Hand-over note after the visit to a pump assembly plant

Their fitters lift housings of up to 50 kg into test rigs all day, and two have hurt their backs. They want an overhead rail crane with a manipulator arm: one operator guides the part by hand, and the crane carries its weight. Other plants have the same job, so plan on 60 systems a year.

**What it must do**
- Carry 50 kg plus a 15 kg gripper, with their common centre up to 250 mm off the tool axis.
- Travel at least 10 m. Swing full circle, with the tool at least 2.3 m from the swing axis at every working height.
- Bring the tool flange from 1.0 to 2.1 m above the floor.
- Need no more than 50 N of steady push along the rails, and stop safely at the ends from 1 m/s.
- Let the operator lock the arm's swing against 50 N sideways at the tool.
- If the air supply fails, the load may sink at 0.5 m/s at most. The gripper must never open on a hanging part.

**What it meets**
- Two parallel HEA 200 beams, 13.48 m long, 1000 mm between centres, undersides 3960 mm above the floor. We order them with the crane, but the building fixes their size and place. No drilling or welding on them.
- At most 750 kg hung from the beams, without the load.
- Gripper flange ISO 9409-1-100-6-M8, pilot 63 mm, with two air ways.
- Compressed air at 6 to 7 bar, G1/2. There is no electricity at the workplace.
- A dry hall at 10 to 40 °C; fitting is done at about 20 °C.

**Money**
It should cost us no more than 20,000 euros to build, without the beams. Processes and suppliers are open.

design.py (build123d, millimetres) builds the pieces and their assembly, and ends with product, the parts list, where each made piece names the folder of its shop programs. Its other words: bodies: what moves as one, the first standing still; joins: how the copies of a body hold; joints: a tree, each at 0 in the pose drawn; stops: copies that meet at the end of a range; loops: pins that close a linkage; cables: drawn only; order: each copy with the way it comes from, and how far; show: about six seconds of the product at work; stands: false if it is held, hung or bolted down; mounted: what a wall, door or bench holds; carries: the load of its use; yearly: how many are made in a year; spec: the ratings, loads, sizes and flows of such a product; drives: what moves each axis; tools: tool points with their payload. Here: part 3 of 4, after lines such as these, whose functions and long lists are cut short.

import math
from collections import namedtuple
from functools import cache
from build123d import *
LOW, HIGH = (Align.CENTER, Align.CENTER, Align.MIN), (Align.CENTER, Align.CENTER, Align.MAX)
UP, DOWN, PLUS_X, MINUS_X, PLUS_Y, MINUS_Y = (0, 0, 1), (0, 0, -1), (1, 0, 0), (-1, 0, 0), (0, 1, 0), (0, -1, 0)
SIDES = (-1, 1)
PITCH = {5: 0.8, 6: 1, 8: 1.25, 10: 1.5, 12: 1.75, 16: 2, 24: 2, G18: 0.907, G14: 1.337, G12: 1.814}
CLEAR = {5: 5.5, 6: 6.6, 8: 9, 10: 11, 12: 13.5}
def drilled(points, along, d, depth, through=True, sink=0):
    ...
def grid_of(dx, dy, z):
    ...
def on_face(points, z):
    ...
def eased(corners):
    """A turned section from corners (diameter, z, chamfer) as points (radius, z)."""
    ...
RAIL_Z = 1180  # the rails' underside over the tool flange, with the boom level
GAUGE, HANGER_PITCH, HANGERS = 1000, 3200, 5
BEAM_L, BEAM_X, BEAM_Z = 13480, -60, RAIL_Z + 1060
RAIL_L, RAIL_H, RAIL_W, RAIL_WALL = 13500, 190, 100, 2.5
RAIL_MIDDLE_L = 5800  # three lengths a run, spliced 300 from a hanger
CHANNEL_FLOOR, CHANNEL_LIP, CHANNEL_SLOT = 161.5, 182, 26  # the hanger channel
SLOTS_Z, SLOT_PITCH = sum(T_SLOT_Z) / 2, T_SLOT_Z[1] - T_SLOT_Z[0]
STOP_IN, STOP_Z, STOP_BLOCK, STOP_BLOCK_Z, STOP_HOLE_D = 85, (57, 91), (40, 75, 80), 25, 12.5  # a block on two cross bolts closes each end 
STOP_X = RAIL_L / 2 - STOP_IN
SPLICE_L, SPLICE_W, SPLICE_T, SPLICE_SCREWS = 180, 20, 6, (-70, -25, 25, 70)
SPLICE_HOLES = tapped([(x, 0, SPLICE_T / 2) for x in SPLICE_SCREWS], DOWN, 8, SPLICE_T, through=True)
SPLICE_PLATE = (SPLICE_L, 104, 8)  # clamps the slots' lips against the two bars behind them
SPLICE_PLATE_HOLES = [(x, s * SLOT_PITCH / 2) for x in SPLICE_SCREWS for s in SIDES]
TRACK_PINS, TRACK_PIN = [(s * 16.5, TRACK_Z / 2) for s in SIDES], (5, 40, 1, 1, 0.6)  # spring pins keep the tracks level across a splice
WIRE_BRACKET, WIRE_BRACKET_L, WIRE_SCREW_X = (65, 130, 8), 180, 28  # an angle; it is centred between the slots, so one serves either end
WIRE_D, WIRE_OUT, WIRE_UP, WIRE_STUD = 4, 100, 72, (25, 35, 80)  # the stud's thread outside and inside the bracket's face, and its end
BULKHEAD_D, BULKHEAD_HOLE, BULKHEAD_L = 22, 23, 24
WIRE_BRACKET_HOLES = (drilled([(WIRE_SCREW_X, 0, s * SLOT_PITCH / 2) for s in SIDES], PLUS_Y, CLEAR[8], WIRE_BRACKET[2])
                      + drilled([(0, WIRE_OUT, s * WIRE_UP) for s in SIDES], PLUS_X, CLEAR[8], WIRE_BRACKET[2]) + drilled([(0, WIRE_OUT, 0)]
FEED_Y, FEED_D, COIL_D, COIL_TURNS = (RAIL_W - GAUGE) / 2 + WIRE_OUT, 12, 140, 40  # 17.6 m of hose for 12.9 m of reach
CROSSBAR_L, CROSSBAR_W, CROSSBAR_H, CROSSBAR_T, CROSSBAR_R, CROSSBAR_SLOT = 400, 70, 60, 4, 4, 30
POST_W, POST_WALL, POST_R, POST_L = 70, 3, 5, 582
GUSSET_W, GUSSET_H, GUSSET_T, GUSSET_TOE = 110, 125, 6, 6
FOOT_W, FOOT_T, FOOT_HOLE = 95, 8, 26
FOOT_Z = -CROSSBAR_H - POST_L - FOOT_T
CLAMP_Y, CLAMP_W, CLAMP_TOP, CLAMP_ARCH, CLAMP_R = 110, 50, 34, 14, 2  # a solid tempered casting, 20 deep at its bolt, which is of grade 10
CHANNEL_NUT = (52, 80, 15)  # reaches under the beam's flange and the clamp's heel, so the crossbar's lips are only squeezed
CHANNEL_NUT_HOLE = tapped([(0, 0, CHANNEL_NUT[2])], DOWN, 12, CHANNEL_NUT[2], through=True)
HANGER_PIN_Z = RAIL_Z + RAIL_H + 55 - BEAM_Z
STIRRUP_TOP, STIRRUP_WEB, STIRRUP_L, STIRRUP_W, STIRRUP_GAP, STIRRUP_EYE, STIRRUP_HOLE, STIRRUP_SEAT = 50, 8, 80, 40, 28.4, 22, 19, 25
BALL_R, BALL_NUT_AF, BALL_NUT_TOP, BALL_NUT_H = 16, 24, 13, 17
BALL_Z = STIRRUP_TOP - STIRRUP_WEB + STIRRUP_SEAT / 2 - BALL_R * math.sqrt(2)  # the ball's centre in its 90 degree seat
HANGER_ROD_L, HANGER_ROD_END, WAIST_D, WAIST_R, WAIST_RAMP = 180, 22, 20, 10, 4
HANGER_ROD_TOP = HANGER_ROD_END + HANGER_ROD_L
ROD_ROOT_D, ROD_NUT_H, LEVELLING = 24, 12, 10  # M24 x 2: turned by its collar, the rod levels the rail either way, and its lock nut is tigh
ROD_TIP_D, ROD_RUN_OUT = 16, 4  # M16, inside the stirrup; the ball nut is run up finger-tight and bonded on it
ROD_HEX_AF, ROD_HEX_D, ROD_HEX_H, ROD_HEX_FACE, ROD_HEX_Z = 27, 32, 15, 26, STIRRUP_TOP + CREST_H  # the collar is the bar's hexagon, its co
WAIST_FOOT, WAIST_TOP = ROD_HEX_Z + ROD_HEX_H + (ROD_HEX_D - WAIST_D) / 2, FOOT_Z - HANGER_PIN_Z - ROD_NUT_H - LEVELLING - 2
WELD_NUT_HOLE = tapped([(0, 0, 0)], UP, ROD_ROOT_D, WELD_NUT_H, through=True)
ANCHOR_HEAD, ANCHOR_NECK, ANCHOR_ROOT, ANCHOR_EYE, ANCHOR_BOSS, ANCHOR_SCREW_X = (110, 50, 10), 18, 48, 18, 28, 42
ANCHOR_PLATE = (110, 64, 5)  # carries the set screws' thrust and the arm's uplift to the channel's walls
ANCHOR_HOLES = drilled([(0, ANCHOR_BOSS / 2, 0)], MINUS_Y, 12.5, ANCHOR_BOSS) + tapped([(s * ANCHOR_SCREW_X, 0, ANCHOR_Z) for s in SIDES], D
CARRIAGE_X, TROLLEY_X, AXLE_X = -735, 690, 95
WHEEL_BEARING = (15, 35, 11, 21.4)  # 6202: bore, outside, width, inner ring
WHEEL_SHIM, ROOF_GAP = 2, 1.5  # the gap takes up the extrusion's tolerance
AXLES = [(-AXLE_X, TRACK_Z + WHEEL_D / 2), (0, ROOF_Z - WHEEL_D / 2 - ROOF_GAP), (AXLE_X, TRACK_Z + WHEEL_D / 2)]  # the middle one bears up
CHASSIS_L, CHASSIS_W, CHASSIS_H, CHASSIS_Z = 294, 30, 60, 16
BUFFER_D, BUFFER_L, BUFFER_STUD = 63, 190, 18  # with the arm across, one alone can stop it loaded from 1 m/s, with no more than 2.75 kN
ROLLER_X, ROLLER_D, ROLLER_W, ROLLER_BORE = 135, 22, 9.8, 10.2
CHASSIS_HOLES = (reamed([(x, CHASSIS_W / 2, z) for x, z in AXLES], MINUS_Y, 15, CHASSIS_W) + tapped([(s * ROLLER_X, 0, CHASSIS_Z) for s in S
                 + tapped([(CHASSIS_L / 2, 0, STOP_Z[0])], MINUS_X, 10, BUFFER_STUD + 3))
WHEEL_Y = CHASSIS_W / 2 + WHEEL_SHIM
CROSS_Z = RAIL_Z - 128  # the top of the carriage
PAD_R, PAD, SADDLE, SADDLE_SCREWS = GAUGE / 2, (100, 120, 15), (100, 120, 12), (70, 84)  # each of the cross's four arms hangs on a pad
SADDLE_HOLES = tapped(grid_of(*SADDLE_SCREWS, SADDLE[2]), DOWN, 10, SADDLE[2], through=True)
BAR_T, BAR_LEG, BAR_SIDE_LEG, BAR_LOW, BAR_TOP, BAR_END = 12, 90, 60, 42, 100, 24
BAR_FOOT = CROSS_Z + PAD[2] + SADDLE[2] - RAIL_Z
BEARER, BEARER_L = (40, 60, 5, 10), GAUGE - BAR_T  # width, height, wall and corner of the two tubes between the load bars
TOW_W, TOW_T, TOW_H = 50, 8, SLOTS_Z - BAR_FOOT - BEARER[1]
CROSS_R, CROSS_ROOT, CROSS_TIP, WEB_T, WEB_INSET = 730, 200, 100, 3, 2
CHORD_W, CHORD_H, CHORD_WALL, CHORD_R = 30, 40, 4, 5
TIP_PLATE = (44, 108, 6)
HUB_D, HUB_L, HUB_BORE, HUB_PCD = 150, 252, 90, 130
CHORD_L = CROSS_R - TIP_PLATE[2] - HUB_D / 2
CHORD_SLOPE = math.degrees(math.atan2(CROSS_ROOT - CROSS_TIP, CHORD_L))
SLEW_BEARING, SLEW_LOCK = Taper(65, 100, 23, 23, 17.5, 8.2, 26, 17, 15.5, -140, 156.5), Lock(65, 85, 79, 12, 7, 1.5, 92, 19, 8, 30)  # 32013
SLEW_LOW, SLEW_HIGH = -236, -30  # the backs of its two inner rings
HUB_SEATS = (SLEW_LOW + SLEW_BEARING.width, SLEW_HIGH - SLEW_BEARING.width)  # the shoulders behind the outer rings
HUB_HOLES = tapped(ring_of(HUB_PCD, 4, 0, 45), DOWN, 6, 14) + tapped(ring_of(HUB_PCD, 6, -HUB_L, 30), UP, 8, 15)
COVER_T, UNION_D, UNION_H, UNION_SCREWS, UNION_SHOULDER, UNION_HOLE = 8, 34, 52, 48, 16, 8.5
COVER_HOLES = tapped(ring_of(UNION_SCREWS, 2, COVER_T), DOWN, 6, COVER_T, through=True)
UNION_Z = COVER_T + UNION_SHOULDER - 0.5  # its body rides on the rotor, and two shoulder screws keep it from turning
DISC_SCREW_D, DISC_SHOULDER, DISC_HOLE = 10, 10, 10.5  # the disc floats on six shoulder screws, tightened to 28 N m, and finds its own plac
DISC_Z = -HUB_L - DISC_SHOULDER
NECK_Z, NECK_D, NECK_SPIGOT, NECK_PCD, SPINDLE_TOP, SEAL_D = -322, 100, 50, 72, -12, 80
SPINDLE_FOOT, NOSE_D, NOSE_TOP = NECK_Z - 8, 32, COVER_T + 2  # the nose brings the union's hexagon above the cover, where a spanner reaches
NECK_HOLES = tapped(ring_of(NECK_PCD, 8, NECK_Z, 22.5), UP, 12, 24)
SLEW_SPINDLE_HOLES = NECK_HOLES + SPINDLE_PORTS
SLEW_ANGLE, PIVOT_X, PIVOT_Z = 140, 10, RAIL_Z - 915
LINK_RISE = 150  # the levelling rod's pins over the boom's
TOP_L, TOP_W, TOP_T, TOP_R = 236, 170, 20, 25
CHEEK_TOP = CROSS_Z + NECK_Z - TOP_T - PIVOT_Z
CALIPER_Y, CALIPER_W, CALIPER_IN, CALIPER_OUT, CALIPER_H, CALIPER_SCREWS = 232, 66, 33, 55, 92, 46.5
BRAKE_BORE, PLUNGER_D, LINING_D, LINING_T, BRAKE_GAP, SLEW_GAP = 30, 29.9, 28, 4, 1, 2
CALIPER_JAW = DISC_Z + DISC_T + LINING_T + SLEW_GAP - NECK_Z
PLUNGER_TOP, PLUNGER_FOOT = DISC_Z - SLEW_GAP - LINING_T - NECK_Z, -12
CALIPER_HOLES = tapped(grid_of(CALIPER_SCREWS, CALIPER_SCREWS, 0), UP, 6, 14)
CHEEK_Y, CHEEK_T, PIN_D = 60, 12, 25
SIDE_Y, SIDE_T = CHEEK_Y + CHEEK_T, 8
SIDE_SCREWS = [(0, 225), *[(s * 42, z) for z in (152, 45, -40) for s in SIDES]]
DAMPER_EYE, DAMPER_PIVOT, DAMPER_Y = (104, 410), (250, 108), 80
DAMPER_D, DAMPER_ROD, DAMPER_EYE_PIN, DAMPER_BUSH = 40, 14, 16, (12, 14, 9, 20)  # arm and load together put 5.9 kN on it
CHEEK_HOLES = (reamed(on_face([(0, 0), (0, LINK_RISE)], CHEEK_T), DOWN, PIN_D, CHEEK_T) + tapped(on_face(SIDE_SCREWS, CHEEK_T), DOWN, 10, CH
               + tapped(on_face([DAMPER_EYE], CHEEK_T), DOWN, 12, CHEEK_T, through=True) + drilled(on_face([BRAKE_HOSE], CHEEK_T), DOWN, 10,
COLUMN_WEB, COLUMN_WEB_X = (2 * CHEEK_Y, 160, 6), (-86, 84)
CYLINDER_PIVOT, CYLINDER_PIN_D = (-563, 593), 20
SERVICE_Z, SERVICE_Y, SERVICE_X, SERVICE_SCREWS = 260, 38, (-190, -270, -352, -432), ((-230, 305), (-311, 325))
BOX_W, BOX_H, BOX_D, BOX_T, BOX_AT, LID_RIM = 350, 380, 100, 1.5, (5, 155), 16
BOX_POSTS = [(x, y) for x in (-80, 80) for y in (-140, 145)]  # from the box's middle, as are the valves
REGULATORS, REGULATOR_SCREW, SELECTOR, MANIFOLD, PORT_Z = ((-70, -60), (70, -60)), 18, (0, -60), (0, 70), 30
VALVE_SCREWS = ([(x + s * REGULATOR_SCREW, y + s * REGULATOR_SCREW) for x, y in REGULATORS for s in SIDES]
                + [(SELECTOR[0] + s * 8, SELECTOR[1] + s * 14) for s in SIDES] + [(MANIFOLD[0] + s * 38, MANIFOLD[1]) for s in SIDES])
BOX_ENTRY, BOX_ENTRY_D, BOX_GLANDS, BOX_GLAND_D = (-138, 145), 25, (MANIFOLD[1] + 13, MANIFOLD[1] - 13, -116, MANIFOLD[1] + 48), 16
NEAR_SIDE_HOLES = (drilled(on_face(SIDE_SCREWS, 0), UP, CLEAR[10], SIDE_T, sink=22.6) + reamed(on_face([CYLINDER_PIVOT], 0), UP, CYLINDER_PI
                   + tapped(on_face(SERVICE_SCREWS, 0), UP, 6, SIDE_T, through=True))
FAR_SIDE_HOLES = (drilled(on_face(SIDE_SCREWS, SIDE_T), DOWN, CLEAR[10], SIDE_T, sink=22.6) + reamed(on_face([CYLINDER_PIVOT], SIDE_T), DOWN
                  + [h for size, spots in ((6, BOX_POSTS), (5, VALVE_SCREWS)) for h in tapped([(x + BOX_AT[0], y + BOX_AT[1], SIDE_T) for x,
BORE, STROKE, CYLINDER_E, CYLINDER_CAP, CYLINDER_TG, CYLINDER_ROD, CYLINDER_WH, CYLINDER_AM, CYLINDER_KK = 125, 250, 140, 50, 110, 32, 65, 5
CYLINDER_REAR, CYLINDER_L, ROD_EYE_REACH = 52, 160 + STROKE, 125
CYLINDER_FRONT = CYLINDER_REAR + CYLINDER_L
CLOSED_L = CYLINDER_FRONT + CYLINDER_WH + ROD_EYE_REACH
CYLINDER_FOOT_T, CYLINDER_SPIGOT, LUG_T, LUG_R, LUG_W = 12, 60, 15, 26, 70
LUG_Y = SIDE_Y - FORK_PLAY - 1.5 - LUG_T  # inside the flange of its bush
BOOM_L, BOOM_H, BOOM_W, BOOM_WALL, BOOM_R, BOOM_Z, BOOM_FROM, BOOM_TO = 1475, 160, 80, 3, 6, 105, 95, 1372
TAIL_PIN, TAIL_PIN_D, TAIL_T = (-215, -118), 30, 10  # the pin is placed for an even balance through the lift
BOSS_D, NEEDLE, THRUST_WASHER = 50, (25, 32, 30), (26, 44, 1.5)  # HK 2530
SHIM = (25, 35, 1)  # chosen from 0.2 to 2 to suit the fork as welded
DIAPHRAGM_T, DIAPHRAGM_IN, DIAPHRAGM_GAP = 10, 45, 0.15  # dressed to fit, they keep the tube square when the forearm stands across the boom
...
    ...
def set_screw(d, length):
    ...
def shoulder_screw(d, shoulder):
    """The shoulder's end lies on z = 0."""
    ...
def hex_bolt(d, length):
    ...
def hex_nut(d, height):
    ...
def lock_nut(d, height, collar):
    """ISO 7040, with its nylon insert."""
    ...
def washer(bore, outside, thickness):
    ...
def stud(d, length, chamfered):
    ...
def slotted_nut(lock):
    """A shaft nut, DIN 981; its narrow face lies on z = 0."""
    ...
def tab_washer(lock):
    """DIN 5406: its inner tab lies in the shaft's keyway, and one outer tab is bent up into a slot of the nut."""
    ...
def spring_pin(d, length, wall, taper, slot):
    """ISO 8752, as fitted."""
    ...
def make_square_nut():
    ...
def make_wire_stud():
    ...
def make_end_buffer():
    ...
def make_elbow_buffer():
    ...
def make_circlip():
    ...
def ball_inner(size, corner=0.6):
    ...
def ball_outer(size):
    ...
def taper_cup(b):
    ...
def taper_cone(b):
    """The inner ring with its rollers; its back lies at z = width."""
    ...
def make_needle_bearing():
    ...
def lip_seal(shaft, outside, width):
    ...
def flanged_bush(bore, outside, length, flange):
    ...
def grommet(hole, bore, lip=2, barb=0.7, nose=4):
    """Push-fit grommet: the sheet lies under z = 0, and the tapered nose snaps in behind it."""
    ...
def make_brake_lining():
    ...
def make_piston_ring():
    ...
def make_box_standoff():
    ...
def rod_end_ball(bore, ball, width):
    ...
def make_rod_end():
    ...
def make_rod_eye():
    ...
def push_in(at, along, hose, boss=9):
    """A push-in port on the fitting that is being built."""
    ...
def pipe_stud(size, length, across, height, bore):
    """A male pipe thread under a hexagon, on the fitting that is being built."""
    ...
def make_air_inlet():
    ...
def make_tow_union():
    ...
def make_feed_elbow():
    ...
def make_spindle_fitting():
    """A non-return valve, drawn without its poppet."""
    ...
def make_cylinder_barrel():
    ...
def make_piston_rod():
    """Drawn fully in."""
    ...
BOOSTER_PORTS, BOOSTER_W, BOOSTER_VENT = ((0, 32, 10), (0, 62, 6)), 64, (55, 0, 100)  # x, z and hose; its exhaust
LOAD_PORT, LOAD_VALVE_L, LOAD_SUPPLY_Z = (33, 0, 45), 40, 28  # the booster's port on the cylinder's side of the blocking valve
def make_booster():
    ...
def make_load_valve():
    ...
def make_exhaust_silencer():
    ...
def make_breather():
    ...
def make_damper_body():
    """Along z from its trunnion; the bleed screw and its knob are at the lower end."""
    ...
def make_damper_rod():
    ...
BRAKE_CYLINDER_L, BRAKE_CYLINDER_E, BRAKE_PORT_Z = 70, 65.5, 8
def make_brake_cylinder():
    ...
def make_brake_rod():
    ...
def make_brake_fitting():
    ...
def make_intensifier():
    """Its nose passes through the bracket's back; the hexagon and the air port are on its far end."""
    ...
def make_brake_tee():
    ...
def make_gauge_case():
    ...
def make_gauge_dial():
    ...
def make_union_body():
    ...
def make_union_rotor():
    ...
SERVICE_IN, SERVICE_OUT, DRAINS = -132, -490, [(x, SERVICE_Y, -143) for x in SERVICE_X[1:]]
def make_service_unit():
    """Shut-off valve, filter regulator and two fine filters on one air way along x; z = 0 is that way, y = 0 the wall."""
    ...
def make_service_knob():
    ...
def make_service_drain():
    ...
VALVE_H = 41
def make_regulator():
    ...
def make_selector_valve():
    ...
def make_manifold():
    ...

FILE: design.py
# The five hoses through the arm: their size, their place in the bundle (across and up), and their port on the hand valves (x, z)
Strand = namedtuple("Strand", "d y n x z")
SUPPLY, LOADED, EMPTY, PERMIT, BRAKES = ARM_HOSES = [Strand(6, 0, 0, 4, HEAD_WAY_Z), *[Strand(4, y, n, x, z) for y, x in ((5.2, 20), (-5.2, -16)) for n, z in ((2.2, 18), (-2.2, 4))]]
SWIVEL_PORTS, SWIVEL_W = [(-6, 6), (10, 4)], 28  # x and hose: to the gripper, and back
SWIVEL_THREADS = [(HEAD_WINDOW[0] / 2, h.at[1], h.at[2] - TOOL_TOP) for h in SWIVEL_SCREWS]


def make_hand_valves():
    """Grip and release buttons and the brake's selector, each sunk in a shroud, in the head's own axes"""
    face = HEAD_W / 2 + VALVE_BLOCK_T
    with BuildPart() as valves:
        with BuildSketch(Plane.XZ.offset(HEAD_W / 2)):
            with Locations((0, HEAD_WINDOW_Z)):
                RectangleRounded(100, 96, 6)
        extrude(amount=VALVE_BLOCK_T)
        for x, z, hose in [(h.x, h.z, h.d) for h in ARM_HOSES] + [(x, SWIVEL_PORT_Z, d) for x, d in SWIVEL_PORTS]:
            push_in((x, -HEAD_W / 2, z), PLUS_Y, hose, boss=4)
        drill(drilled([(x, -HEAD_W / 2, z) for x, z in VALVE_BLOCK_SCREWS], MINUS_Y, CLEAR[5], VALVE_BLOCK_T))
        with Locations(*[Location((x, -face, z), (90, 0, 0)) for x, z in ((-20, 30), (20, 30), (0, -22))]):
            Cylinder(15, 14, align=LOW)
            Cylinder(13, 14, align=LOW, mode=Mode.SUBTRACT)
            Cylinder(10, 8, align=LOW)
    return valves.part


def make_swivel_rotor():
    """Its two sealed plugs sit in the spindle's air ways, which also drive it."""
    with BuildPart() as rotor:
        revolve(half_section([(0, 0), (10, 0), (10, 2), (7, 2), (7, 21), (0, 21)]), Axis.Z)
        with Locations(*TOOL_WAYS):
            Cylinder(TOOL_PLUG[0] / 2, TOOL_PLUG[1] - 1, align=HIGH)
        drill(drilled(on_face(TOOL_WAYS, 1 - TOOL_PLUG[1]), UP, 4, TOOL_PLUG[1]))
    return rotor.part


def make_swivel_body():
    """Screwed to the window's front wall."""
    with BuildPart() as body:
        with Locations((HEAD_WINDOW[0] / 2, 0, 2.2)):
            Box(HEAD_WINDOW[0] / 2 + 16, SWIVEL_W, 21.8, align=(Align.MAX, Align.CENTER, Align.MIN))
        Cylinder(7.05, 21.2, align=LOW, mode=Mode.SUBTRACT)
        for x, hose in SWIVEL_PORTS:
            push_in((x, -SWIVEL_W / 2, SWIVEL_PORT_Z - TOOL_TOP), MINUS_Y, hose, boss=10)
        drill(drilled(SWIVEL_THREADS, MINUS_X, 5, 10))
    return body.part


def make_index_body():
    """Along z from the face that seats; the thread points to -z."""
    with BuildPart() as body:
        pipe_stud(12, INDEX_THREAD, 19, 30, 6.1)
    return body.part


def make_index_pin():
    tip = (TOOL_NECK - CAP_D) / 2 + 0.5
    return turned(eased([(0, tip), (6, tip, 0.5), (6, 30 + INDEX_TRAVEL), (14, 30 + INDEX_TRAVEL), (14, 92), (24, 92, 3), (24, 110, 3), (0, 110)]))


def make_elbow_cover():
    return turned(eased([(0, 0), (0, -2), (62, -2), (62, -8), (ELBOW_BEARING.outside + 0.35, -8, 0.8), (ELBOW_BEARING.outside + 0.35, 0)]))  # its rubber skin is moulded over size


def make_hose_bush():
    hole, bore, length = HOSE_BUSH
    return turned(eased([(bore, -length, 1), (hole + 0.6, -length, 1), (hole + 0.6, 0), (hole + 5, 0), (hole + 5, 2), (bore, 2, 1)]))


def make_tube_plug():
    bore = FOREARM_D - 2 * FOREARM_WALL
    return turned(eased([(0, 0), (bore - 6, 0), (bore - 6, -18), (bore + 0.8, -18, 1), (bore + 0.8, 0), (62, 0), (62, 14, 5), (0, 14)]))


# ---------------------------------------------------------------- Places
def facing(at, way):
    """Puts a piece's origin there, with its z axis that way."""
    return Plane(at, z_dir=way).location


def heads(holes, stand_off=0.0):
    """Where screw heads sit over these holes."""
    return [facing(Vector(h.at) - Vector(h.along) * stand_off, -Vector(h.along)) for h in holes]


def upright(y):
    """Stands a flat piece in the x-z plane, from y toward -y."""
    return Pos(0, y, 0) * Rot(90, 0, 0)


def plate_pair(inner, thickness):
    return [upright(inner + thickness), upright(-inner)]


def across(x, z, y):
    """On a pin's axis at y and -y, each with its z axis pointing out."""
    return [facing((x, s * y, z), (0, s, 0)) for s in (1, -1)]


def aimed(start, end):
    """At start, with z toward end and y on the far side; both are (x, z)."""
    way = Vector(end[0] - start[0], 0, end[1] - start[1]).normalized()
    return Plane((start[0], 0, start[1]), x_dir=(-way.Z, 0, way.X), z_dir=way).location


FLIP = Rot(180, 0, 0)
RAILS = [Pos(0, s * GAUGE / 2, RAIL_Z) for s in SIDES]
RAIL_ENDS = [rail * Rot(0, 0, turn) for rail in RAILS for turn in (180, 0)]
SPLICES = [end * Pos(RAIL_MIDDLE_L / 2, 0, 0) for end in RAIL_ENDS]
SPLICE_PLATES = [splice * Plane((0, s * RAIL_W / 2, SLOTS_Z), x_dir=PLUS_X, z_dir=(0, s, 0)).location for splice in SPLICES for s in SIDES]
STOPS = [end * facing((STOP_X, 0, z), PLUS_Y) for end in RAIL_ENDS for z in STOP_Z]
WIRE_BRACKETS = [RAILS[0] * Pos(s * RAIL_L / 2, RAIL_W / 2, SLOTS_Z) * Rot(0, turn, 0) for s, turn in zip(SIDES, (0, 180))]
WIRE_STUDS = [RAILS[0] * facing((s * RAIL_L / 2, RAIL_W / 2 + WIRE_OUT, SLOTS_Z + WIRE_UP), (s, 0, 0)) for s in SIDES]
WIRE_SCREWS = [bracket * at for bracket in WIRE_BRACKETS for at in (facing(h.at, h.along) for h in WIRE_BRACKET_HOLES[:2])]
INLET = facing((RAIL_L / 2, FEED_Y, RAIL_Z + SLOTS_Z), PLUS_X)
HANGER = [Pos((k - HANGERS // 2) * HANGER_PITCH, s * GAUGE / 2, BEAM_Z) for s in SIDES for k in range(HANGERS)]
HANGER_SIDES = [hanger * Rot(0, 0, turn) for hanger in HANGER for turn in (180, 0)]
CLAMPS = [side * Pos(0, CLAMP_Y, 0) for side in HANGER_SIDES]
HANGER_PINS = [hanger * Pos(0, 0, HANGER_PIN_Z) for hanger in HANGER]
ANCHOR_PLATES = [hanger * Pos(0, 0, RAIL_Z + CHANNEL_FLOOR - BEAM_Z) for hanger in HANGER]
BOGIES = [rail * Pos(CARRIAGE_X, 0, 0) for rail in RAILS]
TROLLEYS = [bogie * Rot(0, 0, turn) * Pos(TROLLEY_X, 0, 0) for bogie in BOGIES for turn in (180, 0)]
WHEELS = [trolley * place for trolley in TROLLEYS for x, z in AXLES for place in across(x, z, WHEEL_Y)]
ROLLERS = [trolley * Pos(s * ROLLER_X, 0, CHASSIS_Z) * FLIP for trolley in TROLLEYS for s in SIDES]
CROSS = Pos(CARRIAGE_X, 0, CROSS_Z)
CROSS_ARMS = [CROSS * Rot(0, 0, turn) for turn in range(0, 360, 90)]
PADS = [arm * Pos(PAD_R, 0, 0) for arm in CROSS_ARMS]
TOW = Pos(CARRIAGE_X - PAD_R - TOW_T / 2, FEED_Y, RAIL_Z + SLOTS_Z) * Plane.YZ.location
FEED_ELBOW = CROSS * Pos(0, 0, UNION_Z + UNION_H)
SLEW = CROSS * Rot(0, 0, SLEW_ANGLE)
SLEW_BEARINGS = [Pos(0, 0, HUB_SEATS[0]) * FLIP, Pos(0, 0, HUB_SEATS[1])]
CALIPER = SLEW * Pos(0, CALIPER_Y, NECK_Z)
BRAKE_CYLINDER = CALIPER * Pos(0, 0, -TOP_T - BRAKE_CYLINDER_L)
BRAKE_FITTING = BRAKE_CYLINDER * facing((0, -BRAKE_CYLINDER_E / 2, BRAKE_PORT_Z), MINUS_Y)
PIVOT = SLEW * Pos(PIVOT_X, 0, PIVOT_Z - CROSS_Z)
SERVICE = PIVOT * Pos(0, SIDE_Y + SIDE_T, SERVICE_Z)
BOX = PIVOT * upright(-SIDE_Y - SIDE_T) * Pos(*BOX_AT, 0)
CYLINDER = PIVOT * aimed(CYLINDER_PIVOT, TAIL_PIN)
OPEN_L = math.dist(CYLINDER_PIVOT, TAIL_PIN)
ROD_EYE = CYLINDER * Pos(0, 0, OPEN_L)
BOOSTER, BREATHER = [CYLINDER * Plane((CYLINDER_E / 2, 0, z), x_dir=UP, z_dir=PLUS_X).location for z in (CYLINDER_REAR + CYLINDER_CAP / 2, CYLINDER_FRONT - CYLINDER_CAP / 2)]
LOAD_VALVE = BOOSTER * Plane(LOAD_PORT, x_dir=DOWN, z_dir=PLUS_X).location
DAMPER = PIVOT * Pos(0, DAMPER_Y, 0) * aimed(DAMPER_PIVOT, DAMPER_EYE)
DAMPER_L, DAMPER_LUG_Y = math.dist(DAMPER_PIVOT, DAMPER_EYE), BOOM_W / 2 + TAIL_T + DAMPER_POST_L
TIP = PIVOT * Pos(BOOM_L, 0, 0)
ROD_ENDS = [PIVOT * aimed((0, LINK_RISE), (-1, LINK_RISE)), TIP * aimed((0, LINK_RISE), (1, LINK_RISE))]
ELBOW = PIVOT * Pos(ELBOW_X, 0, ELBOW_Z)
ELBOW_BEARINGS = [Pos(0, 0, ELBOW_LOW + ELBOW_BEARING.width) * FLIP, Pos(0, 0, ELBOW_HIGH - ELBOW_BEARING.width)]
GAUGE_AT = ELBOW * facing((GALLERY_X, HOUSING_W / 2, GAUGE_Z), PLUS_Y)
INTENSIFIER = ELBOW * Plane((-HOUSING_BACK, 0, TEE_Z), x_dir=PLUS_Y, z_dir=MINUS_X).location
TEE = INTENSIFIER * Pos(0, 0, INTENSIFIER_L)
ELBOW_BRAKES = [ELBOW * Pos(x, y, 0) for x, y in PISTONS]
ELBOW_TURNED = ELBOW * Rot(0, 0, ELBOW_ANGLE)
FOREARM = ELBOW_TURNED * Pos(0, 0, FOREARM_Z)
HEAD = FOREARM * Pos(FOREARM_L, 0, 0)
TOOL_BEARINGS = [HEAD * Pos(0, 0, TOOL_BEARING_Z + k * TOOL_BEARING[2]) for k in range(2)]
INDEX = HEAD * facing((-CAP_D / 2, 0, INDEX_Z), MINUS_X)
ACROSS_X = Plane.YZ.location


def each(piece, places, within=Pos()):
    return [within * place * piece for place in places]


def lifted(places, z):
    return [place * Pos(0, 0, z) for place in places]


if __name__ == "__main__":
    end_washer, thrust_washer, shim_ring, needle_bearing = washer(10.5, 40, 1.5), washer(*THRUST_WASHER), washer(*SHIM), make_needle_bearing()
    assembly = Compound(children=[
        # Runway
        *each(make_beam(), [Pos(BEAM_X, s * GAUGE / 2, BEAM_Z) for s in SIDES]),  # Beam
        *each(make_middle_rail(), RAILS),  # Middle rail
        *each(make_end_rail(), SPLICES),  # End rail
        *each(spring_pin(*TRACK_PIN), [splice * Plane((TRACK_PIN[1] / 2, y, z), x_dir=PLUS_Y, z_dir=PLUS_X).location for splice in SPLICES for y, z in TRACK_PINS]),  # Track pin
        *each(make_splice_bar(), [plate * Pos(0, s * SLOT_PITCH / 2, -RAIL_WALL - SPLICE_T / 2) for plate in SPLICE_PLATES for s in SIDES]),  # Splice bar
        *each(make_splice_plate(), SPLICE_PLATES),  # Splice plate
        *each(hex_bolt(8, 16), [plate * Pos(x, y, SPLICE_PLATE[2]) for plate in SPLICE_PLATES for x, y in SPLICE_PLATE_HOLES]),  # Splice screw
        *each(make_stop_block(), [end * Pos(STOP_X, 0, 0) for end in RAIL_ENDS]),  # Stop block
        *each(hex_bolt(12, 120), lifted(STOPS, RAIL_W / 2)),  # Stop bolt
        *each(lock_nut(12, 10.8, 3.6), [stop * FLIP * Pos(0, 0, RAIL_W / 2) for stop in STOPS]),  # Stop nut
        # Air feed
        *each(make_wire_bracket(), WIRE_BRACKETS),  # Wire bracket
        *each(make_square_nut(), lifted(WIRE_SCREWS, -RAIL_WALL)),  # Square nut
        *each(hex_bolt(8, 16), lifted(WIRE_SCREWS, WIRE_BRACKET[2])),  # Wire bracket screw
        *each(make_wire_stud(), WIRE_STUDS),  # Wire stud
        *each(hex_nut(8, 6.8), [at for outer in WIRE_STUDS for at in (outer, outer * FLIP * Pos(0, 0, WIRE_BRACKET[2]))]),  # Wire nut
        INLET * make_air_inlet(),  # Air inlet
        TOW * make_tow_arm(),  # Tow arm
        TOW * FLIP * make_tow_union(),  # Tow union
        *each(hex_nut(BULKHEAD_D, 5), [INLET * FLIP * Pos(0, 0, WIRE_BRACKET[2]), TOW * Pos(0, 0, TOW_T)]),  # Bulkhead nut
        # Hangers
        *each(make_crossbar(), HANGER),  # Crossbar
        *each(make_post(), lifted(HANGER, FOOT_Z + FOOT_T)),  # Post
        *each(make_gusset(), [side * Pos(-GUSSET_T / 2, POST_W / 2, -CROSSBAR_H) * ACROSS_X for side in HANGER_SIDES]),  # Gusset
        *each(make_foot_plate(), lifted(HANGER, FOOT_Z)),  # Foot plate
        *each(make_weld_nut(), lifted(HANGER, FOOT_Z + FOOT_T)),  # Weld nut
        *each(make_channel_nut(), lifted(CLAMPS, -CROSSBAR_T - CHANNEL_NUT[2])),  # Channel nut
        *each(hex_bolt(12, 70), [clamp * FLIP * Pos(0, 0, CROSSBAR_T + CHANNEL_NUT[2]) for clamp in CLAMPS]),  # Clamp bolt
        *each(make_flange_clamp(), CLAMPS),  # Flange clamp
        *each(washer(13, 24, 2.5), lifted(CLAMPS, CLAMP_TOP)),  # Clamp washer
        *each(hex_nut(12, 10.8), lifted(CLAMPS, CLAMP_TOP + 2.5)),  # Clamp nut
        *each(make_hanger_rod(), HANGER_PINS),  # Hanger rod
        *each(hex_nut(ROD_ROOT_D, ROD_NUT_H), lifted(HANGER, FOOT_Z - ROD_NUT_H)),  # Rod lock nut
        *each(make_stirrup(), HANGER_PINS),  # Stirrup
        *each(make_ball_nut(), lifted(HANGER_PINS, BALL_Z)),  # Ball nut
        *each(make_rail_anchor(), HANGER_PINS),  # Rail anchor
        *each(make_anchor_plate(), ANCHOR_PLATES),  # Anchor plate
        *each(set_screw(8, 20), [plate * Pos(s * ANCHOR_SCREW_X, 0, ANCHOR_PLATE[2] + 20) for plate in ANCHOR_PLATES for s in SIDES]),  # Anchor screw
        *each(hex_bolt(12, 55), [at * across(0, 0, STIRRUP_W / 2)[1] for at in HANGER_PINS]),  # Hanger bolt
        *each(lock_nut(12, 10.8, 3.6), [at * across(0, 0, STIRRUP_W / 2)[0] for at in HANGER_PINS]),  # Hanger nut
        # Trolleys
        *each(make_trolley_chassis(), TROLLEYS),  # Trolley chassis
        *each(make_axle(), [trolley * facing((x, 0, z), PLUS_Y) for trolley in TROLLEYS for x, z in AXLES]),  # Axle
        *each(washer(15, 21, WHEEL_SHIM), lifted(WHEELS, -WHEEL_SHIM)),  # Wheel shim
        *each(ball_inner(WHEEL_BEARING), WHEELS),  # Wheel bearing inner
        *each(ball_outer(WHEEL_BEARING), WHEELS),  # Wheel bearing outer
        *each(make_wheel(), WHEELS),  # Wheel
        *each(make_circlip(), lifted(WHEELS, WHEEL_BEARING[2])),  # Wheel circlip
        *each(make_guide_roller(), lifted(ROLLERS, 10 - ROLLER_W)),  # Guide roller

        *each(shoulder_screw(10, 10), ROLLERS),  # Roller screw
        *each(make_end_buffer(), [trolley * facing((CHASSIS_L / 2, 0, STOP_Z[0]), PLUS_X) for trolley in TROLLEYS]),  # End buffer
        *each(make_load_bar(), [bogie * upright(BAR_T / 2) for bogie in BOGIES]),  # Load bar
        *each(make_bearer(), [Pos(CARRIAGE_X + s * PAD_R, 0, RAIL_Z + BAR_FOOT + BEARER[1] / 2) * upright(0) for s in SIDES]),  # Bearer
        *each(make_saddle(), lifted(PADS, PAD[2])),  # Saddle
        # Cross
        CROSS * make_hub(),  # Hub
        *each(make_top_chord(), [arm * Pos(HUB_D / 2, 0, -CHORD_H / 2) for arm in CROSS_ARMS]),  # Top chord
        *each(make_lower_chord(), [arm * Pos(HUB_D / 2, 0, CHORD_H / 2 * LOWER_CHORD_L / CHORD_L - CROSS_ROOT) * Rot(0, -CHORD_SLOPE, 0) for arm in CROSS_ARMS]),  # Lower chord
        *each(make_cross_web(), [arm * place for arm in CROSS_ARMS for place in plate_pair(CHORD_W / 2, WEB_T)]),  # Cross web
        *each(make_tip_plate(), [arm * Pos(CROSS_R - TIP_PLATE[2], 0, -CROSS_TIP / 2) * ACROSS_X for arm in CROSS_ARMS]),  # Tip plate
        *each(make_hanging_pad(), PADS),  # Hanging pad
        *each(cap_screw(10, 30), [pad * at for pad in PADS for at in heads(drilled(grid_of(*SADDLE_SCREWS, 0), UP, 0, 0))]),  # Saddle screw
        *each(taper_cup(SLEW_BEARING), SLEW_BEARINGS, CROSS),  # Slew bearing cup
        CROSS * Pos(0, 0, -HUB_L) * lip_seal(SEAL_D, SLEW_BEARING.outside, 10),  # Slew seal
        CROSS * Pos(0, 0, DISC_Z) * make_slew_disc(),  # Slew disc
        *each(shoulder_screw(DISC_SCREW_D, DISC_SHOULDER), heads(HUB_HOLES[4:]), CROSS),  # Disc screw
        CROSS * make_hub_cover(),  # Hub cover
        *each(button_screw(6, 20), heads(HUB_HOLES[:4], COVER_T), CROSS),  # Cover screw
        CROSS * Pos(0, 0, UNION_Z) * make_union_body(),  # Union body
        *each(shoulder_screw(8, UNION_SHOULDER), heads(COVER_HOLES), CROSS),  # Union screw
        FEED_ELBOW * make_feed_elbow(),  # Feed elbow
        # Column
        SLEW * make_slew_spindle(),  # Slew spindle
        *each(taper_cone(SLEW_BEARING), SLEW_BEARINGS, SLEW),  # Slew bearing cone
        SLEW * Pos(0, 0, SLEW_HIGH) * tab_washer(SLEW_LOCK),  # Slew tab washer
        SLEW * Pos(0, 0, SLEW_HIGH + SLEW_LOCK.thick) * slotted_nut(SLEW_LOCK),  # Slew nut
        SLEW * Pos(0, 0, NOSE_TOP) * make_union_rotor(),  # Union rotor
        SLEW * Pos(0, 0, SPINDLE_FOOT) * FLIP * make_spindle_fitting(),  # Spindle fitting
        SLEW * Pos(0, 0, NECK_Z - TOP_T) * make_column_top(),  # Column top
        *each(cap_screw(12, 40), heads(NECK_HOLES, TOP_T), SLEW),  # Spindle screw
        *each(make_column_cheek(), plate_pair(CHEEK_Y, CHEEK_T), PIVOT),  # Column cheek
        *each(make_column_web(), [Pos(x, 0, CHEEK_TOP - COLUMN_WEB[1] / 2) * ACROSS_X for x in COLUMN_WEB_X], PIVOT),  # Column web
        PIVOT * upright(SIDE_Y + SIDE_T) * make_near_side_plate(),  # Near side plate
        PIVOT * upright(-SIDE_Y) * make_far_side_plate(),  # Far side plate
        *each(sunk_screw(10, 20), [across(x, z, SIDE_Y + SIDE_T - 0.1)[k] for k in range(2) for x, z in SIDE_SCREWS], PIVOT),  # Side screw
        *each(make_column_pin(), [facing((0, 0, z), PLUS_Y) for z in (0, LINK_RISE)], PIVOT),  # Column pin
        *each(make_column_spacer(), across(0, LINK_RISE, ROD_END_W / 2), PIVOT),  # Column spacer
        *each(thrust_washer, across(0, 0, CHEEK_Y - SHIM[2] - THRUST_WASHER[2]), PIVOT),  # Thrust washer
        *each(shim_ring, across(0, 0, CHEEK_Y - SHIM[2]), PIVOT),  # Shim ring
        PIVOT * facing((CYLINDER_PIVOT[0], 0, CYLINDER_PIVOT[1]), PLUS_Y) * make_cylinder_pin(),  # Cylinder pin
        *each(end_washer, across(*CYLINDER_PIVOT, CYLINDER_PIN[1] / 2), PIVOT),  # Pin washer
        *each(button_screw(10, 20), across(*CYLINDER_PIVOT, CYLINDER_PIN[1] / 2 + 1.5), PIVOT),  # Pin screw
        PIVOT * across(*DAMPER_EYE, SIDE_Y)[0] * shoulder_screw(DAMPER_EYE_PIN, 16),  # Damper screw
        # Slew brake
        CALIPER * make_caliper(),  # Caliper
        *each(make_brake_lining(), [CALIPER * Pos(0, 0, CALIPER_JAW - LINING_T), CALIPER * Pos(0, 0, PLUNGER_TOP), *lifted(ELBOW_BRAKES, PISTON_FOOT - LINING_T)]),  # Brake lining
        CALIPER * make_brake_plunger(),  # Brake plunger
        BRAKE_CYLINDER * make_brake_cylinder(),  # Brake cylinder
        BRAKE_CYLINDER * make_brake_rod(),  # Brake rod
        *each(cap_screw(6, 100), heads(CALIPER_HOLES, TOP_T + BRAKE_CYLINDER_L), CALIPER),  # Caliper screw
        BRAKE_FITTING * make_brake_fitting(),  # Brake fitting
        # Air parts
        SERVICE * make_service_unit(),  # Service unit
        SERVICE * Pos(SERVICE_X[0], SERVICE_Y, 38) * make_service_knob(),  # Service knob
        *each(make_service_drain(), [facing(at, DOWN) for at in DRAINS], SERVICE),  # Service drain
        *each(cap_screw(6, 12), [across(x, z, SIDE_Y + SIDE_T + 4)[0] for x, z in SERVICE_SCREWS], PIVOT),  # Service screw
        BOX * make_valve_box(),  # Valve box
        *each(make_box_standoff(), [Pos(x, y, BOX_T) for x, y in BOX_POSTS], BOX),  # Box standoff
        *each(make_regulator(), [Pos(x, y, BOX_T) for x, y in REGULATORS], BOX),  # Regulator
        BOX * Pos(*SELECTOR, BOX_T) * make_selector_valve(),  # Selector valve
        BOX * Pos(*MANIFOLD, BOX_T) * make_manifold(),  # Manifold
        *each(cap_screw(5, 50), [Pos(x, y, BOX_T + VALVE_H) for x, y in VALVE_SCREWS], BOX),  # Valve screw
        BOX * Pos(*BOX_ENTRY, BOX_T) * grommet(BOX_ENTRY_D, 19),  # Entry grommet
        *each(grommet(BOX_GLAND_D, 12), [facing((-BOX_W / 2, y, PORT_Z), MINUS_X) for y in BOX_GLANDS], BOX),  # Hose grommet
        BOX * Pos(0, 0, BOX_D + BOX_T) * FLIP * make_box_lid(),  # Box lid
        *each(button_screw(6, 12), [Pos(x, y, BOX_D + BOX_T) for x, y in BOX_POSTS], BOX),  # Lid screw
        # Lift cylinder and damper
        CYLINDER * make_cylinder_barrel(),  # Cylinder barrel
        CYLINDER * Pos(0, 0, CYLINDER_REAR - CYLINDER_FOOT_T) * make_cylinder_foot(),  # Cylinder foot
        *each(make_cylinder_lug(), [Rot(0, 0, turn) * upright(-LUG_Y) for turn in (0, 180)], CYLINDER),  # Cylinder lug
        *each(flanged_bush(20, 23, 16.5, 30), across(0, 0, LUG_Y + LUG_T)[::-1], CYLINDER),  # Lug bush
        *each(cap_screw(12, 30), [Pos(*at) * FLIP for at in grid_of(CYLINDER_TG, CYLINDER_TG, CYLINDER_REAR - CYLINDER_FOOT_T)], CYLINDER),  # Foot screw
        BOOSTER * make_booster(),  # Booster
        LOAD_VALVE * make_load_valve(),  # Load valve
        BOOSTER * facing(BOOSTER_VENT, PLUS_X) * make_exhaust_silencer(),  # Exhaust silencer
        BREATHER * make_breather(),  # Breather
        CYLINDER * Pos(0, 0, OPEN_L - CLOSED_L) * make_piston_rod(),  # Piston rod
        ROD_EYE * Pos(0, 0, -110 - 13.5) * hex_nut(27, 13.5),  # Rod eye nut
        ROD_EYE * make_rod_eye(),  # Rod eye
        ROD_EYE * rod_end_ball(TAIL_PIN_D, 50.8, ROD_EYE_W),  # Rod eye ball
        DAMPER * make_damper_body(),  # Damper body
        DAMPER * Pos(0, 0, DAMPER_L) * make_damper_rod(),  # Damper rod
        # Boom
        PIVOT * Pos(BOOM_FROM, 0, BOOM_Z) * make_boom_tube(),  # Boom tube
        *each(make_diaphragm(), [Pos(BOOM_FROM + DIAPHRAGM_IN + DIAPHRAGM_T, 0, 0) * Rot(0, 0, 180) * ACROSS_X, Pos(BOOM_TO - DIAPHRAGM_IN - DIAPHRAGM_T, 0, 0) * ACROSS_X], PIVOT),  # Diaphragm
        *each(make_tail_plate(), plate_pair(BOOM_W / 2, TAIL_T), PIVOT),  # Tail plate
        *each(make_tip_cheek(), plate_pair(BOOM_W / 2, TIP_T), TIP),  # Tip cheek
        PIVOT * upright(0) * make_root_boss(),  # Root boss
        TIP * upright(0) * make_tip_boss(),  # Tip boss
        PIVOT * upright(ROOT_SLEEVE[2] / 2) * make_root_sleeve(),  # Root sleeve
        TIP * upright(TIP_SLEEVE[2] / 2) * make_tip_sleeve(),  # Tip sleeve
        *each(needle_bearing, [at * place for at, length in ((PIVOT, ROOT_BOSS_L), (TIP, TIP_BOSS_L)) for place in across(0, 0, length / 2 - NEEDLE[2])]),  # Needle bearing
        PIVOT * facing((TAIL_PIN[0], 0, TAIL_PIN[1]), PLUS_Y) * make_tail_pin(),  # Tail pin
        *each(make_tail_spacer(), across(*TAIL_PIN, ROD_EYE_W / 2), PIVOT),  # Tail spacer
        *each(washer(13, 37, 3), across(*TAIL_PIN, TAIL_PIVOT_PIN[1] / 2), PIVOT),  # Tail washer
        *each(hex_bolt(12, 20), across(*TAIL_PIN, TAIL_PIVOT_PIN[1] / 2 + 3), PIVOT),  # Tail screw
        *each(make_damper_post(), [across(x, z, BOOM_W / 2 + TAIL_T)[0] for x, z in DAMPER_POSTS], PIVOT),  # Damper post
        PIVOT * upright(DAMPER_LUG_Y + DAMPER_LUG_T) * make_damper_lug(),  # Damper lug
        *each(flanged_bush(*DAMPER_BUSH), across(0, 0, -DAMPER_POST_L / 2)[::-1], DAMPER),  # Damper bush
        *each(cap_screw(10, 80), [across(x, z, DAMPER_LUG_Y + DAMPER_LUG_T)[0] for x, z in DAMPER_POSTS], PIVOT),  # Lug screw
        PIVOT * Pos(0, 0, LINK_RISE) * make_levelling_rod(),  # Levelling rod
        *each(make_rod_end(), ROD_ENDS),  # Rod end
        *each(rod_end_ball(PIN_D, 42.8, ROD_END_W), ROD_ENDS),  # Rod end ball
        *each(hex_nut(24, 12), lifted(ROD_ENDS, -LEVEL_GAP)),  # Rod end nut
        # Elbow
        *each(make_bracket_side(), plate_pair(BRACKET_Y, BRACKET_T), TIP),  # Bracket side
        ELBOW * Pos(-HOUSING_BACK - BRACKET_BACK_T, 0, 0) * ACROSS_X * make_bracket_back(),  # Bracket back
        ELBOW * upright(STOP_ARM_T / 2) * make_stop_arm(),  # Stop arm
        *each(make_elbow_buffer(), across(*BUMPER_AT, STOP_ARM_T / 2), ELBOW),  # Elbow buffer
        *each(make_tip_pin(), [facing((0, 0, z), PLUS_Y) for z in (0, LINK_RISE)], TIP),  # Tip pin
        *each(make_tip_spacer(), across(0, LINK_RISE, ROD_END_W / 2), TIP),  # Tip spacer
        *each(thrust_washer, across(0, 0, BRACKET_Y - SHIM[2] - THRUST_WASHER[2]), TIP),  # Thrust washer
        *each(shim_ring, across(0, 0, BRACKET_Y - SHIM[2]), TIP),  # Shim ring
        *each(end_washer, [at for z in (0, LINK_RISE) for at in across(0, z, TIP_PIN[1] / 2)], TIP),  # Pin washer
        *each(button_screw(10, 20), [at for z in (0, LINK_RISE) for at in across(0, z, TIP_PIN[1] / 2 + 1.5)], TIP),  # Pin screw
        ELBOW * make_elbow_housing(),  # Elbow housing
        *each(cap_screw(10, 30), [facing((-HOUSING_BACK - BRACKET_BACK_T, y, z), MINUS_X) for y, z in BRACKET_SCREWS], ELBOW),  # Housing screw
        *each(taper_cup(ELBOW_BEARING), ELBOW_BEARINGS, ELBOW),  # Elbow bearing cup
        ELBOW * lip_seal(ELBOW_NECK, ELBOW_BEARING.outside, 8),  # Elbow seal
        ELBOW * Pos(0, 0, HOUSING_H) * make_elbow_cover(),  # Elbow cover
        *each(stud(DOWEL_D, DOWEL_L, 1), [facing((-HOUSING_BACK - BRACKET_BACK_T, y, z), PLUS_X) for y, z in DOWELS], ELBOW),  # Housing dowel
        *each(button_screw(10, 10), [facing((x, HOUSING_W / 2, z), PLUS_Y) for x, z in GREASE_PLUGS], ELBOW),  # Grease plug
        GAUGE_AT * make_gauge_case(),  # Gauge case
        GAUGE_AT * make_gauge_dial(),  # Gauge dial
        INTENSIFIER * make_intensifier(),  # Intensifier
        TEE * make_brake_tee(),  # Brake tee
        *each(make_brake_piston(), ELBOW_BRAKES),  # Brake piston
        *each(make_piston_ring(), lifted(ELBOW_BRAKES, PISTON_RING_Z)),  # Piston ring
        # Forearm
        ELBOW_TURNED * make_elbow_spindle(),  # Elbow spindle
        *each(taper_cone(ELBOW_BEARING), ELBOW_BEARINGS, ELBOW_TURNED),  # Elbow bearing cone
        ELBOW_TURNED * Pos(0, 0, ELBOW_HIGH) * tab_washer(ELBOW_LOCK),  # Elbow tab washer
        ELBOW_TURNED * Pos(0, 0, ELBOW_HIGH + ELBOW_LOCK.thick) * slotted_nut(ELBOW_LOCK),  # Elbow nut
        ELBOW_TURNED * Pos(0, 0, ELBOW_DISC_TOP - ELBOW_DISC_T) * make_elbow_disc(),  # Elbow disc
        ELBOW_TURNED * Pos(0, 0, ELBOW_DISC_TOP - ELBOW_DISC_T + STOP_LUG_STEP - STOP_LUG_T) * make_stop_lug(),  # Stop lug
        FOREARM * make_yoke(),  # Yoke
        *each(washer(10.5, 20, 2), heads(YOKE_TOP_HOLES[:6]), FOREARM),  # Yoke washer
        *each(cap_screw(10, 45), heads(YOKE_TOP_HOLES[:6], 2), FOREARM),  # Yoke screw
        *each(spring_pin(*YOKE_PIN), [Pos(*h.at) * Pos(0, 0, YOKE_PIN[1] + 2) * Rot(0, 0, 90) for h in YOKE_TOP_HOLES[6:]], FOREARM),  # Yoke pin
        *each(make_yoke_cap(), [Pos(s * YOKE_LEG_X - YOKE_WALL / 2, 0, 0) * ACROSS_X for s in SIDES], FOREARM),  # Yoke cap
        *each(cap_screw(10, 65), heads(YOKE_LEG_HOLES, YOKE_SPLIT + YOKE_CAP_H), FOREARM),  # Cap screw
        FOREARM * make_forearm_tube(),  # Forearm tube
        FOREARM * facing((-FOREARM_TAIL, 0, 0), MINUS_X) * make_tube_plug(),  # Tube plug
        FOREARM * Pos(0, 0, FOREARM_D / 2) * make_hose_bush(),  # Hose bush
        FOREARM * facing((FOREARM_END, 0, 0), MINUS_X) * make_tube_socket(),  # Tube socket
        FOREARM * Pos(FOREARM_END, 0, 0) * ACROSS_X * make_head_plate(),  # Head plate
        # Tool swivel
        HEAD * make_tool_head(),  # Tool head
        *each(cap_screw(8, 25), heads(HEAD_HOLES[4:8], HEAD_PLATE[2]), HEAD),  # Head screw
        *each(ball_outer(TOOL_BEARING), TOOL_BEARINGS),  # Tool bearing outer
        HEAD * make_bearing_cap(),  # Bearing cap
        *each(cap_screw(6, 35), heads(CAP_HOLES[:4]), HEAD),  # Bearing cap screw
        HEAD * make_hand_valves(),  # Hand valves
        *each(cap_screw(5, 40), heads(HEAD_HOLES[-2:], VALVE_BLOCK_T), HEAD),  # Hand valve screw
        INDEX * make_index_body(),  # Index body
        INDEX * make_index_pin(),  # Index pin
        HEAD * make_tool_spindle(),  # Tool spindle
        *each(ball_inner(TOOL_BEARING, TOOL_BEARING_CORNER), TOOL_BEARINGS),  # Tool bearing inner
        HEAD * Pos(0, 0, TOOL_SEAT_TOP) * tab_washer(TOOL_LOCK),  # Tool tab washer
        HEAD * Pos(0, 0, TOOL_SEAT_TOP + TOOL_LOCK.thick) * slotted_nut(TOOL_LOCK),  # Tool nut
        HEAD * Pos(0, 0, TOOL_TOP) * make_swivel_rotor(),  # Swivel rotor
        HEAD * Pos(0, 0, TOOL_TOP) * make_swivel_body(),  # Swivel body
        *each(cap_screw(5, 30), heads(SWIVEL_SCREWS), HEAD),  # Swivel screw
    ])


# ---------------------------------------------------------------- Product: pieces, bodies, joins and joints
YELLOW, GREY, WHITE, DARK, BLUE = "#d6c75f paint", "#b0afb1 paint", "#d9d7d8 paint", "#42455c paint", "#47527a paint"
ZINC, ANODISED, BLACK, GROUND = "zinc steel", "anodised aluminium", "#30344a plastic", "ground steel"
S235, S355, ALLOY, SHAFT, LIGHT = "mild steel S235", "structural steel S355", "alloy steel 42CrMo4", "hardened shaft steel", "aluminium 6061-T6"


def copies(name, count=1, first=1):
    return [f"{name}-{k}" for k in range(first, first + count)]


def one(*names):
    return [f"{name}-1" for name in names]


def two(*names):
    return [copy for name in names for copy in copies(name, 2)]


def spot(place, *at):
    return [round(v, 3) for v in (place * Pos(*at)).position]


def way(place, *along):
    return [round(v, 6) for v in ((place * Pos(*along)).position - place.position).normalized()]


def thread(male, d, pitch, start, along, length):
    return {"male": male, "d": d, "pitch": pitch, "from": list(start), "to": list(Vector(start) + Vector(along) * length)}


def threads_of(holes):
    return [thread(False, h.thread, h.pitch, h.at, h.along, h.thread_depth) for h in holes if h.thread]


def made(name, material, finish, holes=(), threads=()):
    planned = threads_of(holes) + list(threads)
    return {name: {"folder": name.lower().replace(" ", "_"), "material": material, "finish": finish, **({"threads": planned} if planned else {})}}


def unit(name, sold_as, material, finish, grams, *threads):
    return {name: {"bought": sold_as, "material": material, "finish": finish, "grams": grams, **({"threads": list(threads)} if threads else {})}}


def pipe(size, length):
    return thread(True, size, PITCH[size], (0, 0, 0), DOWN, length)

def nut_thread(d, pitch, height):
    return thread(False, d, pitch, (0, 0, 0), UP, height)


def shoulder_thread(d):
    size, length, _, relief, *_ = SHOULDER[d]
    return thread(True, size, PITCH[size], (0, 0, -relief), DOWN, length - relief)


SLEW_THREAD = thread(True, SLEW_BEARING.bore, 2, (0, 0, SPINDLE_TOP), DOWN, SPINDLE_TOP - SLEW_HIGH + 2)
ELBOW_THREAD = thread(True, ELBOW_BEARING.bore, 1.5, (0, 0, ELBOW_SPINDLE_TOP), DOWN, ELBOW_SPINDLE_TOP - ELBOW_HIGH + 2)
TOOL_THREAD = thread(True, TOOL_BEARING[0], 1.5, (0, 0, TOOL_TOP), DOWN, TOOL_TOP - TOOL_SEAT_TOP + 2)
PLUNGER_THREAD = thread(True, 10, 1.5, (0, 0, PLUNGER_FOOT - 14), UP, 11)
HANGER_ROD_THREADS = [thread(True, ROD_ROOT_D, PITCH[ROD_ROOT_D], (0, 0, HANGER_ROD_TOP), DOWN, HANGER_ROD_TOP - WAIST_TOP),
                      thread(True, ROD_TIP_D, PITCH[ROD_TIP_D], (0, 0, HANGER_ROD_END), UP, ROD_HEX_Z - ROD_RUN_OUT - HANGER_ROD_END)]
BULKHEAD_THREAD = thread(True, BULKHEAD_D, 1, (0, 0, 0), DOWN, BULKHEAD_L)
LIFT_CYLINDER = "ISO 15552 air cylinder 125 x 250, low friction, cushioned, 7360 N at 6 bar"
SERVICE_UNIT = "air service unit G1/2, 10 bar: shut-off valve, filter regulator and two fine filters, with wall brackets"
SHORT_CYLINDER, HYDRAULIC_DAMPER = "compact air cylinder 50 x 25, spring return, 1130 N at 6 bar", "hydraulic damper 40 x 290, rod 14, with centre trunnion, free below its set speed, 10 kN"
UNION, SWIVEL = "rotary air union G1/2, one way, 10 bar", "plug-in rotary air union, two ways, 6 and 4 mm tube, 10 bar"
TOOL_BALLS = "sealed angular contact ball bearing 7205-B-2RS, 25 x 52 x 15, 40 degrees, for fitting in pairs"
ROD_END, CYLINDER_EYE = "roller-bearing rod end M24 x 2, male, right-hand, bore 25, 18 kN", "roller-bearing rod end M27 x 2, female, bore 30, 24 kN"
PLUNGER, PRESSURE_GAUGE = "index plunger M12x1.5, hardened pin 6, travel 6, long knob, with rest position", "back-entry pressure gauge 50, 0 to 40 bar, G1/8"
SLEW_TAPER, ELBOW_TAPER = "taper roller bearing 32013, 65 x 100 x 23", "taper roller bearing 32008, 40 x 68 x 19"
BEARING_STEEL = "bearing steel 100Cr6"

PIECES = {
    **made("Middle rail", "aluminium 6063-T6", ANODISED), **made("End rail", "aluminium 6063-T6", ANODISED),
    **made("Splice bar", S355, ZINC, SPLICE_HOLES), **made("Splice plate", S355, ZINC), **made("Stop block", LIGHT, "aluminium"), **made("Wire bracket", S235, ZINC),
    **made("Crossbar", S235, WHITE), **made("Post", S235, WHITE), **made("Gusset", S235, WHITE), **made("Foot plate", S235, DARK),
    **made("Channel nut", S355, ZINC, CHANNEL_NUT_HOLE), **made("Flange clamp", "tempered cast steel", ZINC), **made("Stirrup", "cast steel", ZINC),
    **made("Ball nut", "steel C45", "blackened steel", threads=[thread(False, 16, 2, (0, 0, BALL_NUT_TOP), DOWN, BALL_NUT_H)]),
    **made("Rail anchor", "cast steel", ZINC, ANCHOR_HOLES), **made("Anchor plate", S355, ZINC),
    **made("Trolley chassis", LIGHT, ANODISED, CHASSIS_HOLES), **made("Axle", SHAFT, "blackened steel"),
    **made("Wheel", "acetal (POM)", "white plastic"), **made("Guide roller", "acetal (POM)", "white plastic"),
    **made("Load bar", S355, GREY), **made("Saddle", S355, GREY, SADDLE_HOLES), **made("Hanging pad", S355, GREY), **made("Bearer", S355, GREY), **made("Tow arm", S355, GREY),
    **made("Hub", S355, GREY, HUB_HOLES), **made("Top chord", S355, GREY), **made("Lower chord", S355, GREY), **made("Cross web", S355, GREY), **made("Tip plate", S355, GREY),
    **made("Slew disc", S355, "#b4b4b6 zinc"), **made("Hub cover", S235, GREY, COVER_HOLES),
    **made("Slew spindle", ALLOY, ZINC, SLEW_SPINDLE_HOLES, [SLEW_THREAD]),
    **made("Column top", S355, GREY), **made("Column cheek", S355, GREY, CHEEK_HOLES), **made("Column web", S355, GREY),
    **made("Near side plate", S355, YELLOW, NEAR_SIDE_HOLES), **made("Far side plate", S355, YELLOW, FAR_SIDE_HOLES),
    **made("Column pin", SHAFT, GROUND, pin_holes(COLUMN_PIN)), **made("Tip pin", SHAFT, GROUND, pin_holes(TIP_PIN)),
    **made("Tail pin", SHAFT, GROUND, pin_holes(TAIL_PIVOT_PIN)), **made("Cylinder pin", SHAFT, GROUND, pin_holes(CYLINDER_PIN)),
    **made("Column spacer", S235, ZINC), **made("Tip spacer", S235, ZINC), **made("Tail spacer", S235, ZINC), **made("Damper post", S235, YELLOW),
    **made("Caliper", LIGHT, ANODISED, CALIPER_HOLES),
    **made("Brake plunger", "stainless steel 303", "stainless steel", threads=[PLUNGER_THREAD]), **made("Brake piston", "brass C360", "brass"),
    **made("Valve box", "steel DC01", GREY), **made("Box lid", "steel DC01", GREY),
    **made("Cylinder foot", S355, GREY), **made("Cylinder lug", S355, GREY),
    **made("Boom tube", S355, YELLOW), **made("Tail plate", S355, YELLOW, TAIL_HOLES), **made("Tip cheek", S355, YELLOW), **made("Diaphragm", S355, YELLOW),
    **made("Root boss", S355, YELLOW), **made("Tip boss", S355, YELLOW), **made("Damper lug", S355, YELLOW), **made("Levelling rod", S355, YELLOW, LEVEL_HOLES),
    **made("Root sleeve", S235, "steel"), **made("Tip sleeve", S235, "steel"),
    **made("Bracket side", S355, YELLOW), **made("Bracket back", S355, YELLOW), **made("Stop arm", S355, YELLOW, STOP_ARM_HOLE), **made("Elbow housing", LIGHT, ANODISED, HOUSING_HOLES),
    **made("Elbow spindle", ALLOY, ZINC, ELBOW_SPINDLE_HOLES, [ELBOW_THREAD]), **made("Elbow disc", S355, "#b4b4b6 zinc"), **made("Stop lug", S355, "#b4b4b6 zinc"),
    **made("Yoke", LIGHT, ANODISED, YOKE_LEG_HOLES), **made("Yoke cap", LIGHT, ANODISED),
    **made("Forearm tube", S355, "#c7c5c7 paint"), **made("Tube socket", S355, "#c7c5c7 paint"), **made("Head plate", S355, "#c7c5c7 paint"),
    **made("Tool head", LIGHT, ANODISED, HEAD_HOLES), **made("Bearing cap", LIGHT, ANODISED, CAP_HOLES), **made("Tool spindle", "steel C45", ZINC, TOOL_SPINDLE_HOLES, [TOOL_THREAD]),
    **made("Hanger rod", ALLOY, ZINC, threads=HANGER_ROD_THREADS), **made("Weld nut", S355, DARK, WELD_NUT_HOLE),
    **{name: {"bought": size, "finish": ZINC} for name, size in {
        "Splice screw": "ISO4017 M8x16", "Wire bracket screw": "ISO4017 M8x16", "Wire nut": "ISO4032 M8", "Stop bolt": "ISO4017 M12x120", "Stop nut": "ISO7040 M12", "Clamp washer": "ISO7089 M12",
        "Anchor screw": "ISO4026 M8x20", "Hanger nut": "ISO7040 M12",
        "Saddle screw": "ISO4762 M10x30", "Cover screw": "ISO7380 M6x20", "Spindle screw": "ISO4762 M12x40",
        "Caliper screw": "ISO4762 M6x100", "Service screw": "ISO4762 M6x12", "Valve screw": "ISO4762 M5x50", "Lid screw": "ISO7380 M6x12", "Foot screw": "ISO4762 M12x30",
        "Rod end nut": "ISO4035 M24x2", "Housing screw": "ISO4762 M10x30", "Cap screw": "ISO4762 M10x65",
        "Bearing cap screw": "ISO4762 M6x35", "Hand valve screw": "ISO4762 M5x40", "Swivel screw": "ISO4762 M5x30", "Yoke washer": "ISO7089 M10"}.items()},
    **{name: {"bought": size, "finish": "#b5a74f zinc"} for name, size in {
        "Side screw": "ISO10642 M10x20", "Pin screw": "ISO7380 M10x20", "Tail screw": "ISO4017 M12x20", "Lug screw": "ISO4762 M10x80"}.items()},
    **{name: {"bought": size, "finish": "blackened steel"} for name, size in {
        "Rod lock nut": "ISO4035 M24x2", "Hanger bolt": "ISO4017 M12x55", "Grease plug": "ISO7380 M10x10", "Yoke screw": "ISO4762 M10x45", "Head screw": "ISO4762 M8x25"}.items()},
    "Clamp bolt": {"bought": "ISO4017 M12x70", "material": "alloy steel 10.9", "finish": ZINC}, "Clamp nut": {"bought": "ISO4032 M12", "material": "steel class 10", "finish": ZINC},
    "Housing dowel": {"bought": "ISO2338 10x30"}, "Piston ring": {"bought": "ORING 25x2.5"},
    "Wheel bearing inner": {"bought": "BEARING 6202"}, "Wheel bearing outer": {"bought": "BEARING 6202"},
    **unit("Tool bearing inner", TOOL_BALLS, BEARING_STEEL, "bright steel", 45), **unit("Tool bearing outer", TOOL_BALLS, BEARING_STEEL, "bright steel", 90),
    **unit("Beam", f"rolled beam HEA 200 x {BEAM_L}, EN 10365, painted", S235, BLUE, round(42.3 * BEAM_L)),
    **unit("Wheel shim", "shim ring 15 x 21 x 2, steel, DIN 988", "steel", "steel", 2.7),
    **unit("Wheel circlip", "shaft circlip DIN 471 15 x 1, groove 14.3 x 1.1", "spring steel", "blackened spring steel", 0.7),
    **unit("Roller screw", "shoulder screw 10 x 10, M8, ISO 7379, 12.9", "alloy steel 12.9", "blackened steel", 20, shoulder_thread(10)),
    **unit("Damper screw", "shoulder screw 16 x 16, M12, ISO 7379, 12.9", "alloy steel 12.9", "blackened steel", 72, shoulder_thread(16)),
    **unit("Disc screw", "shoulder screw 10 x 10, M8, ISO 7379, 12.9", "alloy steel 12.9", "blackened steel", 20, shoulder_thread(DISC_SCREW_D)),
    **unit("Union screw", "shoulder screw 8 x 16, M6, ISO 7379, 12.9", "alloy steel 12.9", "blackened steel", 13.5, shoulder_thread(8)),
    **unit("Track pin", "slotted spring pin ISO 8752 5 x 40, heavy duty, 17.54 kN", "spring steel", "oiled spring steel", 3.7),
    **unit("Yoke pin", "slotted spring pin ISO 8752 8 x 40, heavy duty, 42.76 kN", "spring steel", "oiled spring steel", 8.9),
    **unit("End buffer", "cellular polyurethane buffer 63 x 190 on a steel plate, stud M10 x 18, 200 J in 120 mm at 2.75 kN", "polyurethane foam", "#c9b98a rubber", 360, pipe(10, BUFFER_STUD)),
    **unit("Elbow buffer", "axial profile buffer 50 x 60 of co-polyester elastomer, centre screw M12 x 12, 213 J in 29 mm at 12 kN", "TPE", "black rubber", 110, pipe(BUMPER_THREAD, BUMPER_STUD)),
